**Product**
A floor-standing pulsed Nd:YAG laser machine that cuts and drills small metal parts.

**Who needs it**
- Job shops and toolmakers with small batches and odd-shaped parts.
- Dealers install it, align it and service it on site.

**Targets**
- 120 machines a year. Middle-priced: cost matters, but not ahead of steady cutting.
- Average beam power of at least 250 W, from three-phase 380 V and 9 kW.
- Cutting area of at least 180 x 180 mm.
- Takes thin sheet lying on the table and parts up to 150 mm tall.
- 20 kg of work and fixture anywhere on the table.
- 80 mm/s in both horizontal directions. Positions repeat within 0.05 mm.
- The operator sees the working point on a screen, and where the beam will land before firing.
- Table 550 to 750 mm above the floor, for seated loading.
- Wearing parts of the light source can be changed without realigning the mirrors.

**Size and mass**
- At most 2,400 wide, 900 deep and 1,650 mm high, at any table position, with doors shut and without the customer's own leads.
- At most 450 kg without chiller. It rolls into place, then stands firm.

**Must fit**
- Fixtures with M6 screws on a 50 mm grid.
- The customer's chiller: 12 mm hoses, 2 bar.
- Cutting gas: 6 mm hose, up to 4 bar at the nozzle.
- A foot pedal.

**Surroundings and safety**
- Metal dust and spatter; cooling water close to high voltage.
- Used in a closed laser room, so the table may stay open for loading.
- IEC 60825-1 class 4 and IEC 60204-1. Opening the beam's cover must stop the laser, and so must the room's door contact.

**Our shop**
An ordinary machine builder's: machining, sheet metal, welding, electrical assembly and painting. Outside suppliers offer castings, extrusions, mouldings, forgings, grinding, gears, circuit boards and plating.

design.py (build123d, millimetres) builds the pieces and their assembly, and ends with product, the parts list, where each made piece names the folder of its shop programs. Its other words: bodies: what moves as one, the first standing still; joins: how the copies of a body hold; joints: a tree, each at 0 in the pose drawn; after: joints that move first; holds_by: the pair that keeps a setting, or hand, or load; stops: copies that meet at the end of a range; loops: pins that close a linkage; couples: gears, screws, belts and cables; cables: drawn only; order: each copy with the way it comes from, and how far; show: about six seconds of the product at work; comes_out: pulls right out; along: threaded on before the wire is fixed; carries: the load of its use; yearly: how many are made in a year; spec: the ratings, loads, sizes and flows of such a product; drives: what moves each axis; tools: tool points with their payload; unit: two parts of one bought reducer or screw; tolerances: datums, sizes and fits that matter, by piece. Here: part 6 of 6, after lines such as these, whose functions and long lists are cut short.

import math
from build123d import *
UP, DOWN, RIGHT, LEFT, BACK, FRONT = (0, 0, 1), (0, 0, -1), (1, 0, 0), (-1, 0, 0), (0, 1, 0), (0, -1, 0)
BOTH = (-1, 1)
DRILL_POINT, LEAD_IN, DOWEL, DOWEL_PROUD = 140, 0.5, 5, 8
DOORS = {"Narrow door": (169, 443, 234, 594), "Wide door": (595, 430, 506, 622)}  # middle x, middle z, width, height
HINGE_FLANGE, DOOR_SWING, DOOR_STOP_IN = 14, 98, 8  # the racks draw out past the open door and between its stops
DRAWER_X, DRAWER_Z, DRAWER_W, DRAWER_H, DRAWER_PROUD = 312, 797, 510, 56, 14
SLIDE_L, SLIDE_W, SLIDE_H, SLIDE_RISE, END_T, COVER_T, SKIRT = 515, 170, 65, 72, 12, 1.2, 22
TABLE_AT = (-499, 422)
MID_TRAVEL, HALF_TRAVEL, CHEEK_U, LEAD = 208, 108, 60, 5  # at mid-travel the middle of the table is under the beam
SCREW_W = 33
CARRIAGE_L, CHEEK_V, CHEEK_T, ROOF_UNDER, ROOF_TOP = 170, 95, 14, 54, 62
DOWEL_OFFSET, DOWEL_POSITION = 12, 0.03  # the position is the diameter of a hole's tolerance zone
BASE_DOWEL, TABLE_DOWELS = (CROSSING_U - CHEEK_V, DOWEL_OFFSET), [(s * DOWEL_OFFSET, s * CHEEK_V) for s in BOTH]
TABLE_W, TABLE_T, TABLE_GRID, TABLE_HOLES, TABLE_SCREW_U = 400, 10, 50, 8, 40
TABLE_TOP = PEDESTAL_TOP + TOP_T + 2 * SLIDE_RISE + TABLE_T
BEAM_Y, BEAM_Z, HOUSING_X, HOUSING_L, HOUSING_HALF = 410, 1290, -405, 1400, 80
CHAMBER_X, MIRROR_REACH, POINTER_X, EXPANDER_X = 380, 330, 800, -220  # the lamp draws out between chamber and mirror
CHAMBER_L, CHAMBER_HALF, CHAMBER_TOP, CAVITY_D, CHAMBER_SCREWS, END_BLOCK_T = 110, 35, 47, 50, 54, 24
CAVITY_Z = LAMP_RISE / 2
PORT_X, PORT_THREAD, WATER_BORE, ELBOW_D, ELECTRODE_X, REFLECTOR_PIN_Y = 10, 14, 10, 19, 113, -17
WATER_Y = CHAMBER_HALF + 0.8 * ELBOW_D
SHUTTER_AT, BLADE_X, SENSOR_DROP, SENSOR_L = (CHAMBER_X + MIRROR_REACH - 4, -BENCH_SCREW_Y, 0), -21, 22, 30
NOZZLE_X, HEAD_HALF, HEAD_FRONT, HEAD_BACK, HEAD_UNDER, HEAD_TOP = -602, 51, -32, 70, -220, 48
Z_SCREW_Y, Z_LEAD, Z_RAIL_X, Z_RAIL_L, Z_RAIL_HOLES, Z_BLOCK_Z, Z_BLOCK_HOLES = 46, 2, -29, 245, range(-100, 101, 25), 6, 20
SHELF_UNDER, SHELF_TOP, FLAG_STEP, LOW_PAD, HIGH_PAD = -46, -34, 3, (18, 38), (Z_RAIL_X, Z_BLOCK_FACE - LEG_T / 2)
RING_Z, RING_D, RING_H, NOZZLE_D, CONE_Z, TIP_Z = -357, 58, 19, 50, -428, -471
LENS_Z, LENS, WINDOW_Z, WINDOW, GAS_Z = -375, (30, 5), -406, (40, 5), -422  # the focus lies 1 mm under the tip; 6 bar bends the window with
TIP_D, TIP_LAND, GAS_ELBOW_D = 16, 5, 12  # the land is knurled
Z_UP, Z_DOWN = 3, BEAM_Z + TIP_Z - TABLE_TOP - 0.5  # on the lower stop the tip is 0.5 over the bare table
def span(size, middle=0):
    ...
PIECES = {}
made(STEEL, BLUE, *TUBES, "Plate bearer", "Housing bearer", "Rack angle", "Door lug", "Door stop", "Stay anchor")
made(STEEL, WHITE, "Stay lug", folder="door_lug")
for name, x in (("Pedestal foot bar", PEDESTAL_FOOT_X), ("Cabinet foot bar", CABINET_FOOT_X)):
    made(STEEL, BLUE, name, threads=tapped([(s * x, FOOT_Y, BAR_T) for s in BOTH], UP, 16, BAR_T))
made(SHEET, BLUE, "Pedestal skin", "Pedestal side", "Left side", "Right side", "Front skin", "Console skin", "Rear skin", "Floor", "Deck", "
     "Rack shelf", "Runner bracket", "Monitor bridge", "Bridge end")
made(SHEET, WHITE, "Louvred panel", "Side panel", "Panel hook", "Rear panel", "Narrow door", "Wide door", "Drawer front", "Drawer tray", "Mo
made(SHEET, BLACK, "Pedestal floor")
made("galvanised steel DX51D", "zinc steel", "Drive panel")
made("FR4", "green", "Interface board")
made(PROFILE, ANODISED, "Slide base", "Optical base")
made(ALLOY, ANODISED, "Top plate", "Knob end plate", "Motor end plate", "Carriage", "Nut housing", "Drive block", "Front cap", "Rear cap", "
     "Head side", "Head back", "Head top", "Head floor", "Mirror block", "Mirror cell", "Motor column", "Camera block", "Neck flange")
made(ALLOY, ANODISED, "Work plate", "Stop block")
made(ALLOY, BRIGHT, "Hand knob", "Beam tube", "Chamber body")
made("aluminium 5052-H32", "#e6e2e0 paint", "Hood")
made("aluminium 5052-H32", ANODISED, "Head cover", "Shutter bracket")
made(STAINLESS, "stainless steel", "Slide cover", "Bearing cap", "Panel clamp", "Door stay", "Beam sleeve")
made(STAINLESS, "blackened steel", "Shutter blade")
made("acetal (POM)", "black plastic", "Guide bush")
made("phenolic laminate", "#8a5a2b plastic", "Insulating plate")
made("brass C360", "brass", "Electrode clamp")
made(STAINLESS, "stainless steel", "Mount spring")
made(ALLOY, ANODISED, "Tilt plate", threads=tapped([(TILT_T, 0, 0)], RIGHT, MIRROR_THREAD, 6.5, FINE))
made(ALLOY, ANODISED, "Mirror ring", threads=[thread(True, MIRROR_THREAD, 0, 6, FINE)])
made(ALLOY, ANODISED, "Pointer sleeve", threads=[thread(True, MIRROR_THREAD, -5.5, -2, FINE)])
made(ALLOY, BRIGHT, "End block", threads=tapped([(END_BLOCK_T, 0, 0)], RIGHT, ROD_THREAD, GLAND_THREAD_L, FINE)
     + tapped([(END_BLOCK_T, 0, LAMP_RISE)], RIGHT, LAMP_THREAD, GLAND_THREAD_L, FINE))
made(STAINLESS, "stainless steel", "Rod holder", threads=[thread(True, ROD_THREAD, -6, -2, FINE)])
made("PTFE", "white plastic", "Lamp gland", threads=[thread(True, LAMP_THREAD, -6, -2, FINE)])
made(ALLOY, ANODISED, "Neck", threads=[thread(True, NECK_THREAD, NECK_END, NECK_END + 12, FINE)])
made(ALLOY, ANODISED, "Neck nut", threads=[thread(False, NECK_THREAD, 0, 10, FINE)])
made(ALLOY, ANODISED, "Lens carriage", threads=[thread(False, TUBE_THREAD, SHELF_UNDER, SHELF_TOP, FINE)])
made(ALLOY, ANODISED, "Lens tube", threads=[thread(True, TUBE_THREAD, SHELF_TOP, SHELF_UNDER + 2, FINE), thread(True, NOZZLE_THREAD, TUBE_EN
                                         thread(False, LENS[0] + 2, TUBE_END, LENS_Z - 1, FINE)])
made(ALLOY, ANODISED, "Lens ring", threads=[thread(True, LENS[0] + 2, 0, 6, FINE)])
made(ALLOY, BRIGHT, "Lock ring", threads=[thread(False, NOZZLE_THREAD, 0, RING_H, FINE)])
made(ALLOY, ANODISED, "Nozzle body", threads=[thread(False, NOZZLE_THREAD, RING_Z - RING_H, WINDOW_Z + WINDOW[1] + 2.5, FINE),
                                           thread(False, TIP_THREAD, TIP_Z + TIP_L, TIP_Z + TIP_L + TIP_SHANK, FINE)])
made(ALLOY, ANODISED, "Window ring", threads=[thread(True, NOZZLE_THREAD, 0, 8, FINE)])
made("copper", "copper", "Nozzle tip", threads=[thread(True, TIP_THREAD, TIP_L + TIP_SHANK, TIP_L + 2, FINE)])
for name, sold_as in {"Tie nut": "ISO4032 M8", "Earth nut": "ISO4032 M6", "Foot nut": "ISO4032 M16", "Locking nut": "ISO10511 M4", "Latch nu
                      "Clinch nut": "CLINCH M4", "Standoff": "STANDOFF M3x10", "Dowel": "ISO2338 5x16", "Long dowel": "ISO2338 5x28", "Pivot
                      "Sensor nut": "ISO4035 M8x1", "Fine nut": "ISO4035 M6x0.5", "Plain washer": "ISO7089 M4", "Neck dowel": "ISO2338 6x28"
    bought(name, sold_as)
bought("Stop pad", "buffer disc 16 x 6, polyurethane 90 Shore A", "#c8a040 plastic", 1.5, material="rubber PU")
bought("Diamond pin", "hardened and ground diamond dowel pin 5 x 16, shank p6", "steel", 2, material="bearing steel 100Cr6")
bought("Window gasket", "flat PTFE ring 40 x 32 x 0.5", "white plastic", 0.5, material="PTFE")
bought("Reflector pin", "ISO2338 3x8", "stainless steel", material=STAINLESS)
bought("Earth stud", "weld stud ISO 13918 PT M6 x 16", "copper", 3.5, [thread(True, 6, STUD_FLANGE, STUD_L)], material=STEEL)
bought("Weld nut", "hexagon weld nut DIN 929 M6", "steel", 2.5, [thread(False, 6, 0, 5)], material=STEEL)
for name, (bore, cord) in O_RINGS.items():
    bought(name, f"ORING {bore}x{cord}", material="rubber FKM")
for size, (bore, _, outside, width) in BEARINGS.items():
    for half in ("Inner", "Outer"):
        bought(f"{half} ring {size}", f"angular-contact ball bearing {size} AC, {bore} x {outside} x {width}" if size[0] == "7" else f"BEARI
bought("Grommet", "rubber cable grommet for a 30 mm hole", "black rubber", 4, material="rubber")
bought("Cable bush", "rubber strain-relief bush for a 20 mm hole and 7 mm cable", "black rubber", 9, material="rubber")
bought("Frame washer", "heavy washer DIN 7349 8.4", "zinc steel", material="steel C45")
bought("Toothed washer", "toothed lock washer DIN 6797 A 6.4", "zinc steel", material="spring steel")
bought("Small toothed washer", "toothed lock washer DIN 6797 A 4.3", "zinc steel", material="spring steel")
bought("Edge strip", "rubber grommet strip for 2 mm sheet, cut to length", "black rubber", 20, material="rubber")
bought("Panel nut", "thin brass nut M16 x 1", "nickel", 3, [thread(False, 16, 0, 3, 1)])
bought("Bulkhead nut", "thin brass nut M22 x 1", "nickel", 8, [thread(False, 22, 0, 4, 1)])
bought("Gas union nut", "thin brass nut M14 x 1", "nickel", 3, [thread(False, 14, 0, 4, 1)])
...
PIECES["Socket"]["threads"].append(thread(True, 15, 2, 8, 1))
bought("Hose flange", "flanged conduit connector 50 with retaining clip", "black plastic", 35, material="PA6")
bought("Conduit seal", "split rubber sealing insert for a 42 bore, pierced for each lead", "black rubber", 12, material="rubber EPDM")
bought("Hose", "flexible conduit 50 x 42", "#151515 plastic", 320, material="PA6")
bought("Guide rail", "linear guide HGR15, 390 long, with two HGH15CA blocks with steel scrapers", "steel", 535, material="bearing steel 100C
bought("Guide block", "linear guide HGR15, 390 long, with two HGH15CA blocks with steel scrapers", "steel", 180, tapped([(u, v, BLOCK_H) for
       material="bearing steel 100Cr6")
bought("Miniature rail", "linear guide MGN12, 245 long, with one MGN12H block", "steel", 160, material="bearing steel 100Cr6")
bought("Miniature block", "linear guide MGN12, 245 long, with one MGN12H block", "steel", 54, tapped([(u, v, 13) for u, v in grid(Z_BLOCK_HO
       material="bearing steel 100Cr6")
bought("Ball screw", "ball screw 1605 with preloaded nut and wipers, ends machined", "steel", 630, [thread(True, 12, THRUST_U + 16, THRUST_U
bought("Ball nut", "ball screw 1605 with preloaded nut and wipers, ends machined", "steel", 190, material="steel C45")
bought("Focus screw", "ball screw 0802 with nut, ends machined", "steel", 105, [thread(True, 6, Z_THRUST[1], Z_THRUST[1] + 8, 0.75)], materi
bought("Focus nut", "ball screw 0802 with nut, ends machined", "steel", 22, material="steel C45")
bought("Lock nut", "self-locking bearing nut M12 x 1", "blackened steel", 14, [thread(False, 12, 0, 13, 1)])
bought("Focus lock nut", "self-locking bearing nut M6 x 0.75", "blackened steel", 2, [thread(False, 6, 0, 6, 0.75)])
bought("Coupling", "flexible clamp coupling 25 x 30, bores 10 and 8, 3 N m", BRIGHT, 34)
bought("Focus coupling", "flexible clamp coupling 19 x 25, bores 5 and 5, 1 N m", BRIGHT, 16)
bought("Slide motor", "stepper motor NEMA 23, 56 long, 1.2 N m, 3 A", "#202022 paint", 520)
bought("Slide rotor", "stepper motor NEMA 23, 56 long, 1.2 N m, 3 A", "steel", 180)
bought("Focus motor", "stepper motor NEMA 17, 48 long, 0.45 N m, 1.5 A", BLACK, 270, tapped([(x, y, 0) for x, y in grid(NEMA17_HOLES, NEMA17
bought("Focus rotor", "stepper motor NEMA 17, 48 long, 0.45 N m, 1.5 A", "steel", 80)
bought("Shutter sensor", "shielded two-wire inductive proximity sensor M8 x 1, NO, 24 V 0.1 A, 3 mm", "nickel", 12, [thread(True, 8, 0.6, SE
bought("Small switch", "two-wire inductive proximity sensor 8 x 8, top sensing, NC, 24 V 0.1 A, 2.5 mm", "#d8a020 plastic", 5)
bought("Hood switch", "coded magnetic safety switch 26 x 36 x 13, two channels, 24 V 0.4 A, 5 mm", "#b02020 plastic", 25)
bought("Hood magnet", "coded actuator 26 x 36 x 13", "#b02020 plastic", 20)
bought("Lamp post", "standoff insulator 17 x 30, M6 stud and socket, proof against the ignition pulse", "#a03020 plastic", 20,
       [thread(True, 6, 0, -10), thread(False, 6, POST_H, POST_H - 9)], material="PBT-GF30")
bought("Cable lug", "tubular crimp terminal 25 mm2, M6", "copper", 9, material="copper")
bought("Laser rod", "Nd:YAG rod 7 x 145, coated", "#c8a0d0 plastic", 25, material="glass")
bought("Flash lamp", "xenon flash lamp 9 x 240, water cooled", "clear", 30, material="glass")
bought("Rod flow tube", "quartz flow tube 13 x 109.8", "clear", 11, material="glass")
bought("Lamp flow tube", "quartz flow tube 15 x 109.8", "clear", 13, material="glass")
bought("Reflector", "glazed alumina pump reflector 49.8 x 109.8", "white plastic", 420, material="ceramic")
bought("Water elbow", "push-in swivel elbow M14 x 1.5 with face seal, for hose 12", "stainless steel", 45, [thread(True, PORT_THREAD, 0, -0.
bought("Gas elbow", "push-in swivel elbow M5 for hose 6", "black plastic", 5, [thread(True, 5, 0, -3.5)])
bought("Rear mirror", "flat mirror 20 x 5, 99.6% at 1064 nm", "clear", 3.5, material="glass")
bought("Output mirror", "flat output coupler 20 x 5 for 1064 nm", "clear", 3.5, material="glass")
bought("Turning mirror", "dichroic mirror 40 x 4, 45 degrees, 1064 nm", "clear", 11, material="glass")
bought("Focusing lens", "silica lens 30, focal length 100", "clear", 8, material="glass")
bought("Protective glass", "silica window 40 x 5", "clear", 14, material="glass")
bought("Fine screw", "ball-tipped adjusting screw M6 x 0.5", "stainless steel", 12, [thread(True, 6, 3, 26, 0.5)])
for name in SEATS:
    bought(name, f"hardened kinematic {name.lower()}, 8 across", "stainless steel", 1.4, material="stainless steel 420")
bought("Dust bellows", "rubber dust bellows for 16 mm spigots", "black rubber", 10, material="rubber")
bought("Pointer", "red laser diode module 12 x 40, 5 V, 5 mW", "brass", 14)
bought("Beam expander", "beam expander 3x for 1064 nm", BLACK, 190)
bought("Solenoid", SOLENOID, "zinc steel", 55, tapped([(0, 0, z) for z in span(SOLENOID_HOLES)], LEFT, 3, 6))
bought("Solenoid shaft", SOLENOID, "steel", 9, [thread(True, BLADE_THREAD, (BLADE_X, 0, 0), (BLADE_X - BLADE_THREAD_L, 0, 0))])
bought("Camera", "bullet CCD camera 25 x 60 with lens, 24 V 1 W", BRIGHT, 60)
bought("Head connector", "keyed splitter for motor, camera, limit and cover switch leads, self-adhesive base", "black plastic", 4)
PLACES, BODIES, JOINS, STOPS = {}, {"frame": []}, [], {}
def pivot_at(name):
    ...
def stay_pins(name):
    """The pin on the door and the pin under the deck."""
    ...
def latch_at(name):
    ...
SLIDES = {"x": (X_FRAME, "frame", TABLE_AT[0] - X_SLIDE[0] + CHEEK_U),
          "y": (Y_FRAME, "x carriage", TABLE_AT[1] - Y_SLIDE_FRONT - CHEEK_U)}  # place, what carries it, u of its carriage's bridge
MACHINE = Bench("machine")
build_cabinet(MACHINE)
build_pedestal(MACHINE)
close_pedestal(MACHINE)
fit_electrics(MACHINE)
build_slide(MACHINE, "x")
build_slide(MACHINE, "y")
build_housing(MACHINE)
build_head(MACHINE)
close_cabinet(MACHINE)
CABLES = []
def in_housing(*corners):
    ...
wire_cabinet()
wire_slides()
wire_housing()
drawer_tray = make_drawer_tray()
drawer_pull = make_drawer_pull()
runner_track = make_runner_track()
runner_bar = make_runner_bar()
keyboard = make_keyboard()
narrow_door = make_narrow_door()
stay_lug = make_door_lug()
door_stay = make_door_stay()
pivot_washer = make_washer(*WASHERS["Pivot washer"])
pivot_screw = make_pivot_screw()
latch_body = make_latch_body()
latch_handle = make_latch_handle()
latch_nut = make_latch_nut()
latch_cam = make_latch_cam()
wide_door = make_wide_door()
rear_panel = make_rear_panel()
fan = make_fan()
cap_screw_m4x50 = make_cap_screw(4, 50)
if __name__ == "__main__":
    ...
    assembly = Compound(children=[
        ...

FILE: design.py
        PLACES["Drawer tray"][0] * drawer_tray,  # Drawer tray-1
        PLACES["Drawer pull"][0] * drawer_pull,  # Drawer pull-1
        *[place * runner_track for place in PLACES["Runner track"]],  # Runner track
        *[place * runner_bar for place in PLACES["Runner bar"]],  # Runner bar
        PLACES["Keyboard"][0] * keyboard,  # Keyboard-1
        PLACES["Narrow door"][0] * narrow_door,  # Narrow door-1
        *[place * stay_lug for place in PLACES["Stay lug"]],  # Stay lug
        *[place * door_stay for place in PLACES["Door stay"]],  # Door stay
        *[place * pivot_washer for place in PLACES["Pivot washer"]],  # Pivot washer
        *[place * pivot_screw for place in PLACES["Pivot screw"]],  # Pivot screw
        *[place * latch_body for place in PLACES["Latch body"]],  # Latch body
        *[place * latch_handle for place in PLACES["Latch handle"]],  # Latch handle
        *[place * latch_nut for place in PLACES["Latch nut"]],  # Latch nut
        *[place * latch_cam for place in PLACES["Latch cam"]],  # Latch cam
        PLACES["Wide door"][0] * wide_door,  # Wide door-1
        *[place * rear_panel for place in PLACES["Rear panel"]],  # Rear panel
        *[place * fan for place in PLACES["Fan"]],  # Fan
        *[place * cap_screw_m4x50 for place in PLACES["Cap screw M4x50"]],  # Cap screw M4x50
    ])

TRAVEL = {axis: [MID_TRAVEL + s * HALF_TRAVEL - u for s in BOTH] for axis, (_, _, u) in SLIDES.items()}
SCREW_AT = {axis: tuple((frame * Pos(u, 0, SCREW_W)).position) for axis, (frame, _, u) in SLIDES.items()}
SCREW_AT["z"], TRAVEL["z"] = (NOZZLE_X, BEAM_Y + Z_SCREW_Y, BEAM_Z + SHELF_TOP), [-Z_DOWN, Z_UP]
WATER_MOUTHS = in_housing(*[(CHAMBER_X + s * (CHAMBER_L / 2 + PORT_X) + 18, s * WATER_Y, CAVITY_Z) for s in BOTH])
CHEEK_DOWELS = [[CHEEK_U + u, v, SLIDE_RISE - DOWEL_PROUD / 2] for u, v in TABLE_DOWELS]
AXES = {"x": ("frame", RIGHT), "y": ("x carriage", BACK), "z": ("frame", UP)}
CUT_X, CUT_Y, CUT_Z = span(110, NOZZLE_X - TABLE_AT[0]), span(100, BEAM_Y - TABLE_AT[1]), TABLE_TOP + 2 - BEAM_Z - TIP_Z

product = {
    "name": "Pulsed Nd:YAG laser cutting and drilling machine",
    "yearly": 120,

    "pieces": PIECES,
    "bodies": BODIES,
    "joins": JOINS,
    "joints": [
        *[{"name": a, "type": "slide", "on": on, "moves": a + " carriage", "at": SCREW_AT[a], "axis": way, "range": TRAVEL[a]} for a, (on, way) in AXES.items()],
        *[{"name": a + " screw", "type": "hinge", "on": on, "moves": a + " screw", "at": SCREW_AT[a], "axis": way} for a, (on, way) in AXES.items()],
        {"name": "shutter", "type": "hinge", "on": "frame", "moves": "shutter", "at": in_housing(SHUTTER_AT)[0], "axis": LEFT, "range": [0, 45]},
        # The runners stop the drawer at 200, and let it out only by their release levers
        {"name": "drawer", "type": "slide", "on": "frame", "moves": "drawer", "at": [DRAWER_X, 0, DRAWER_Z], "axis": FRONT, "range": [0, 200], "comes_out": True},
        *[{"name": n.lower(), "type": "hinge", "on": "frame", "moves": n.lower(), "at": [*pivot_at(n), DOORS[n][1]], "axis": UP, "range": [0, DOOR_SWING],
           "after": {n.lower() + " latch": 90}} for n in DOORS],
        *[{"name": n.lower() + " latch", "type": "hinge", "on": n.lower(), "moves": n.lower() + " latch", "at": latch_at(n), "axis": FRONT, "range": [0, 90],
           "holds_by": [f"Latch body-{k}", f"Latch handle-{k}"]} for k, n in enumerate(DOORS, 1)],
        *[{"name": n.lower() + " stay", "type": "hinge", "on": n.lower(), "moves": n.lower() + " stay", "at": tuple(stay_pins(n)[0]), "axis": UP} for n in DOORS],
    ],
    "loops": [{"between": [n.lower() + " stay", "frame"], "type": "slot", "at": tuple(stay_pins(n)[1]), "axis": UP,
               "along": tuple((stay_pins(n)[1] - stay_pins(n)[0]).normalized())} for n in DOORS],
    "stops": [
        *[{"joint": a, "at": TRAVEL[a][end], "between": [moving, STOPS[a, end][0]]}
          for a, moving in zip(AXES, ("Carriage-1", "Carriage-2", "Lens carriage-1")) for end in (0, 1)],
        *[{"joint": n.lower(), "at": DOOR_SWING, "between": [f"Door stay-{k}", *STOPS[n]]} for k, n in enumerate(DOORS, 1)],
        {"joint": "drawer", "at": 0, "between": ["Drawer front-1", "Front skin-1"]},
        {"joint": "narrow door", "at": 0, "between": ["Narrow door-1", "Door stop-1"]}, {"joint": "wide door", "at": 0, "between": ["Wide door-1", "Door stop-3"]},
    ],
    "couples": [
        {"follows": "x screw", "drive": "x", "ratio": -360 / LEAD, "between": ["Ball screw-1", "Ball nut-1"], "unit": True},
        {"follows": "y screw", "drive": "y", "ratio": -360 / LEAD, "between": ["Ball screw-2", "Ball nut-2"], "unit": True},
        {"follows": "z screw", "drive": "z", "ratio": -360 / Z_LEAD, "between": ["Focus screw-1", "Focus nut-1"], "unit": True},
    ],
    # Thrust = 2 pi x torque x 0.9 / lead: 1357 N on X and Y at holding torque, under half of that at speed.
    # Z moves 17 N, so its driver is set to a third of the motor's current: 0.15 N m, 424 N. Its bearings and pads bear the full 1272 N too.
    "drives": [
        {"joint": "x", "by": ["Slide motor-1", "Slide rotor-1"], "rated": 600, "peak": 1350, "speed": 80},
        {"joint": "y", "by": ["Slide motor-2", "Slide rotor-2"], "rated": 600, "peak": 1350, "speed": 80},
        {"joint": "z", "by": ["Focus motor-1", "Focus rotor-1"], "rated": 200, "peak": 420, "speed": 40},
        {"joint": "shutter", "by": ["Solenoid-1", "Solenoid shaft-1"], "rated": 0.02, "peak": 0.04, "speed": 900},
    ],
    "tools": [{"on": "Work plate-1", "at": [*TABLE_AT, TABLE_TOP], "payload_kg": 20}, {"on": "Nozzle tip-1", "at": [NOZZLE_X, BEAM_Y, BEAM_Z + TIP_Z], "payload_kg": 0}],
    "carries": [{"on": ["Work plate-1"], "newtons": 200}],
    # Each pair of dowel holes is reamed in one set-up, the second placed from the first. The two distances differ by 0.03 at most; the round and the diamond pin take up 0.04.
    "tolerances": {
        "Work plate": {"general": "ISO 2768-mK", "datums": [[0, CHEEK_V, 0], *[[u, v, TABLE_T / 2] for u, v in TABLE_DOWELS]],
                       "features": [{"at": [u, v, TABLE_T / 2], "size": "H7", "position": DOWEL_POSITION} for u, v in TABLE_DOWELS]},
        "Carriage": {"general": "ISO 2768-mK", "datums": [[CHEEK_U, CHEEK_V, SLIDE_RISE], *CHEEK_DOWELS],
                     "features": [{"at": at, "size": "H7", "position": DOWEL_POSITION} for at in CHEEK_DOWELS]},
    },
    # 380 V, 16 A: rear gland, main switch, terminal row, breaker of 20 A, two contactors in series, pulse supply. Earth: from the terminal row to frame,
    #   control bezel and optical base (16 mm2), and from the frame to both racks (16 mm2) and each door; toothed washers bond hood, monitor bezel and rear panels.
    # 620 V pulses, 82 A rms: pulse supply and capacitor bank, two silicone leads of 25 mm2 for 15 kV through the hose to the lamp posts, and braids
    #   to the electrode clamps. When the contactors drop, the supply's dump relay empties the bank.
    # 230 V, 6 A, ahead of the contactors: fused terminal row to computer, monitor and the 24 V supply.
    # 48 V, 7.5 A, behind the contactors and a fuse of 4 A: three drivers. X and Y (3 A) each have one shielded cable to the slide's plug, Z (0.5 A) one to
    #   the splitter in the housing. These also carry the axis's two limit sensors, which are NC, so that a broken core stops the axis; at the driver
    #   their cores go on to the board's axis plug. The steppers have no encoders and no brakes.
    # 24 V, 5 A: interface board, and from it safety relay, warning lamp, touch panel, camera, two fans, sensors, gas valve, shutter and contactor coils. 5 V, 0.2 A from
    #   the board: step, direction and pointer. The camera has a cable of its own, supply pair and coax, from the board's camera plug and the computer to the
    #   splitter, and screened cores in the short lead to the head. The head cover's switch shares that lead, and has its own cable from splitter to safety relay. The motion card gives step, direction, gate, gas and shutter, and reads limits,
    #   pedal and the shutter's sensor.
    # Safety relay: two channels, each through a contact of emergency stop, room door, head cover switch and hood switch; the service key bridges the hood's alone, for
    #   peaking the mirrors. The green button resets it, through the mirror contacts of both contactors.
    # Stop chain, 24 V, from the safety relay's output: flow switch, chiller socket, key, red button, and the board's relay, which a second press of the
    #   green button latches, and which holds only while the warning lamp, lit by the first press, draws current. Contactor coils, gate and shutter draw their current through all of these; any one cuts drives and lamp, and the shutter springs shut.
    # Water, 18 l/min, warmed by 7 K: rear union, hose, chamber, hose, flow switch, rear union. Leaks leave by the drains of optical base and floor.
    # Gas, 6 bar at most, for 4 at the nozzle while it flows: rear union, valve, hose 6 through conduit and trough to the union under the housing's left end. The short hose from there to the
    #   nozzle's elbow is plugged in on site.
    "cables": CABLES,
    # The fixing screws of slides, head, door pivots, stays and latches, the mounts' spring screws and the knobs' set screws go in with medium thread locker.
    "order": MACHINE.steps,
    "show": [
        {"move": {"x": CUT_X[1], "y": CUT_Y[0], "z": CUT_Z}, "seconds": 4.2},
        {"move": {"shutter": 45}, "seconds": 0.2},
        {"move": {"x": CUT_X[0]}, "seconds": 1.4}, {"move": {"y": CUT_Y[1]}, "seconds": 1.3}, {"move": {"x": CUT_X[1]}, "seconds": 1.4}, {"move": {"y": CUT_Y[0]}, "seconds": 1.3},
        {"move": {"shutter": 0}, "seconds": 0.2},
        {"move": {"x": 0, "y": 0, "z": -100}, "seconds": 1.5},
    ],
    "spec": {
        "grams": 325000,
        "volts": 380, "watts": 9000,
        "flows": [{"of": "water", "bar": 2, "in": WATER_MOUTHS[1], "out": WATER_MOUTHS[0], "bore": 1.5},
                  {"of": "gas", "bar": 6, "in": [NOZZLE_X - NOZZLE_D / 2 - 0.8 * GAS_ELBOW_D, BEAM_Y, BEAM_Z + GAS_Z + 12], "out": [NOZZLE_X, BEAM_Y, BEAM_Z + TIP_Z + 1], "bore": 1}],
    },
}
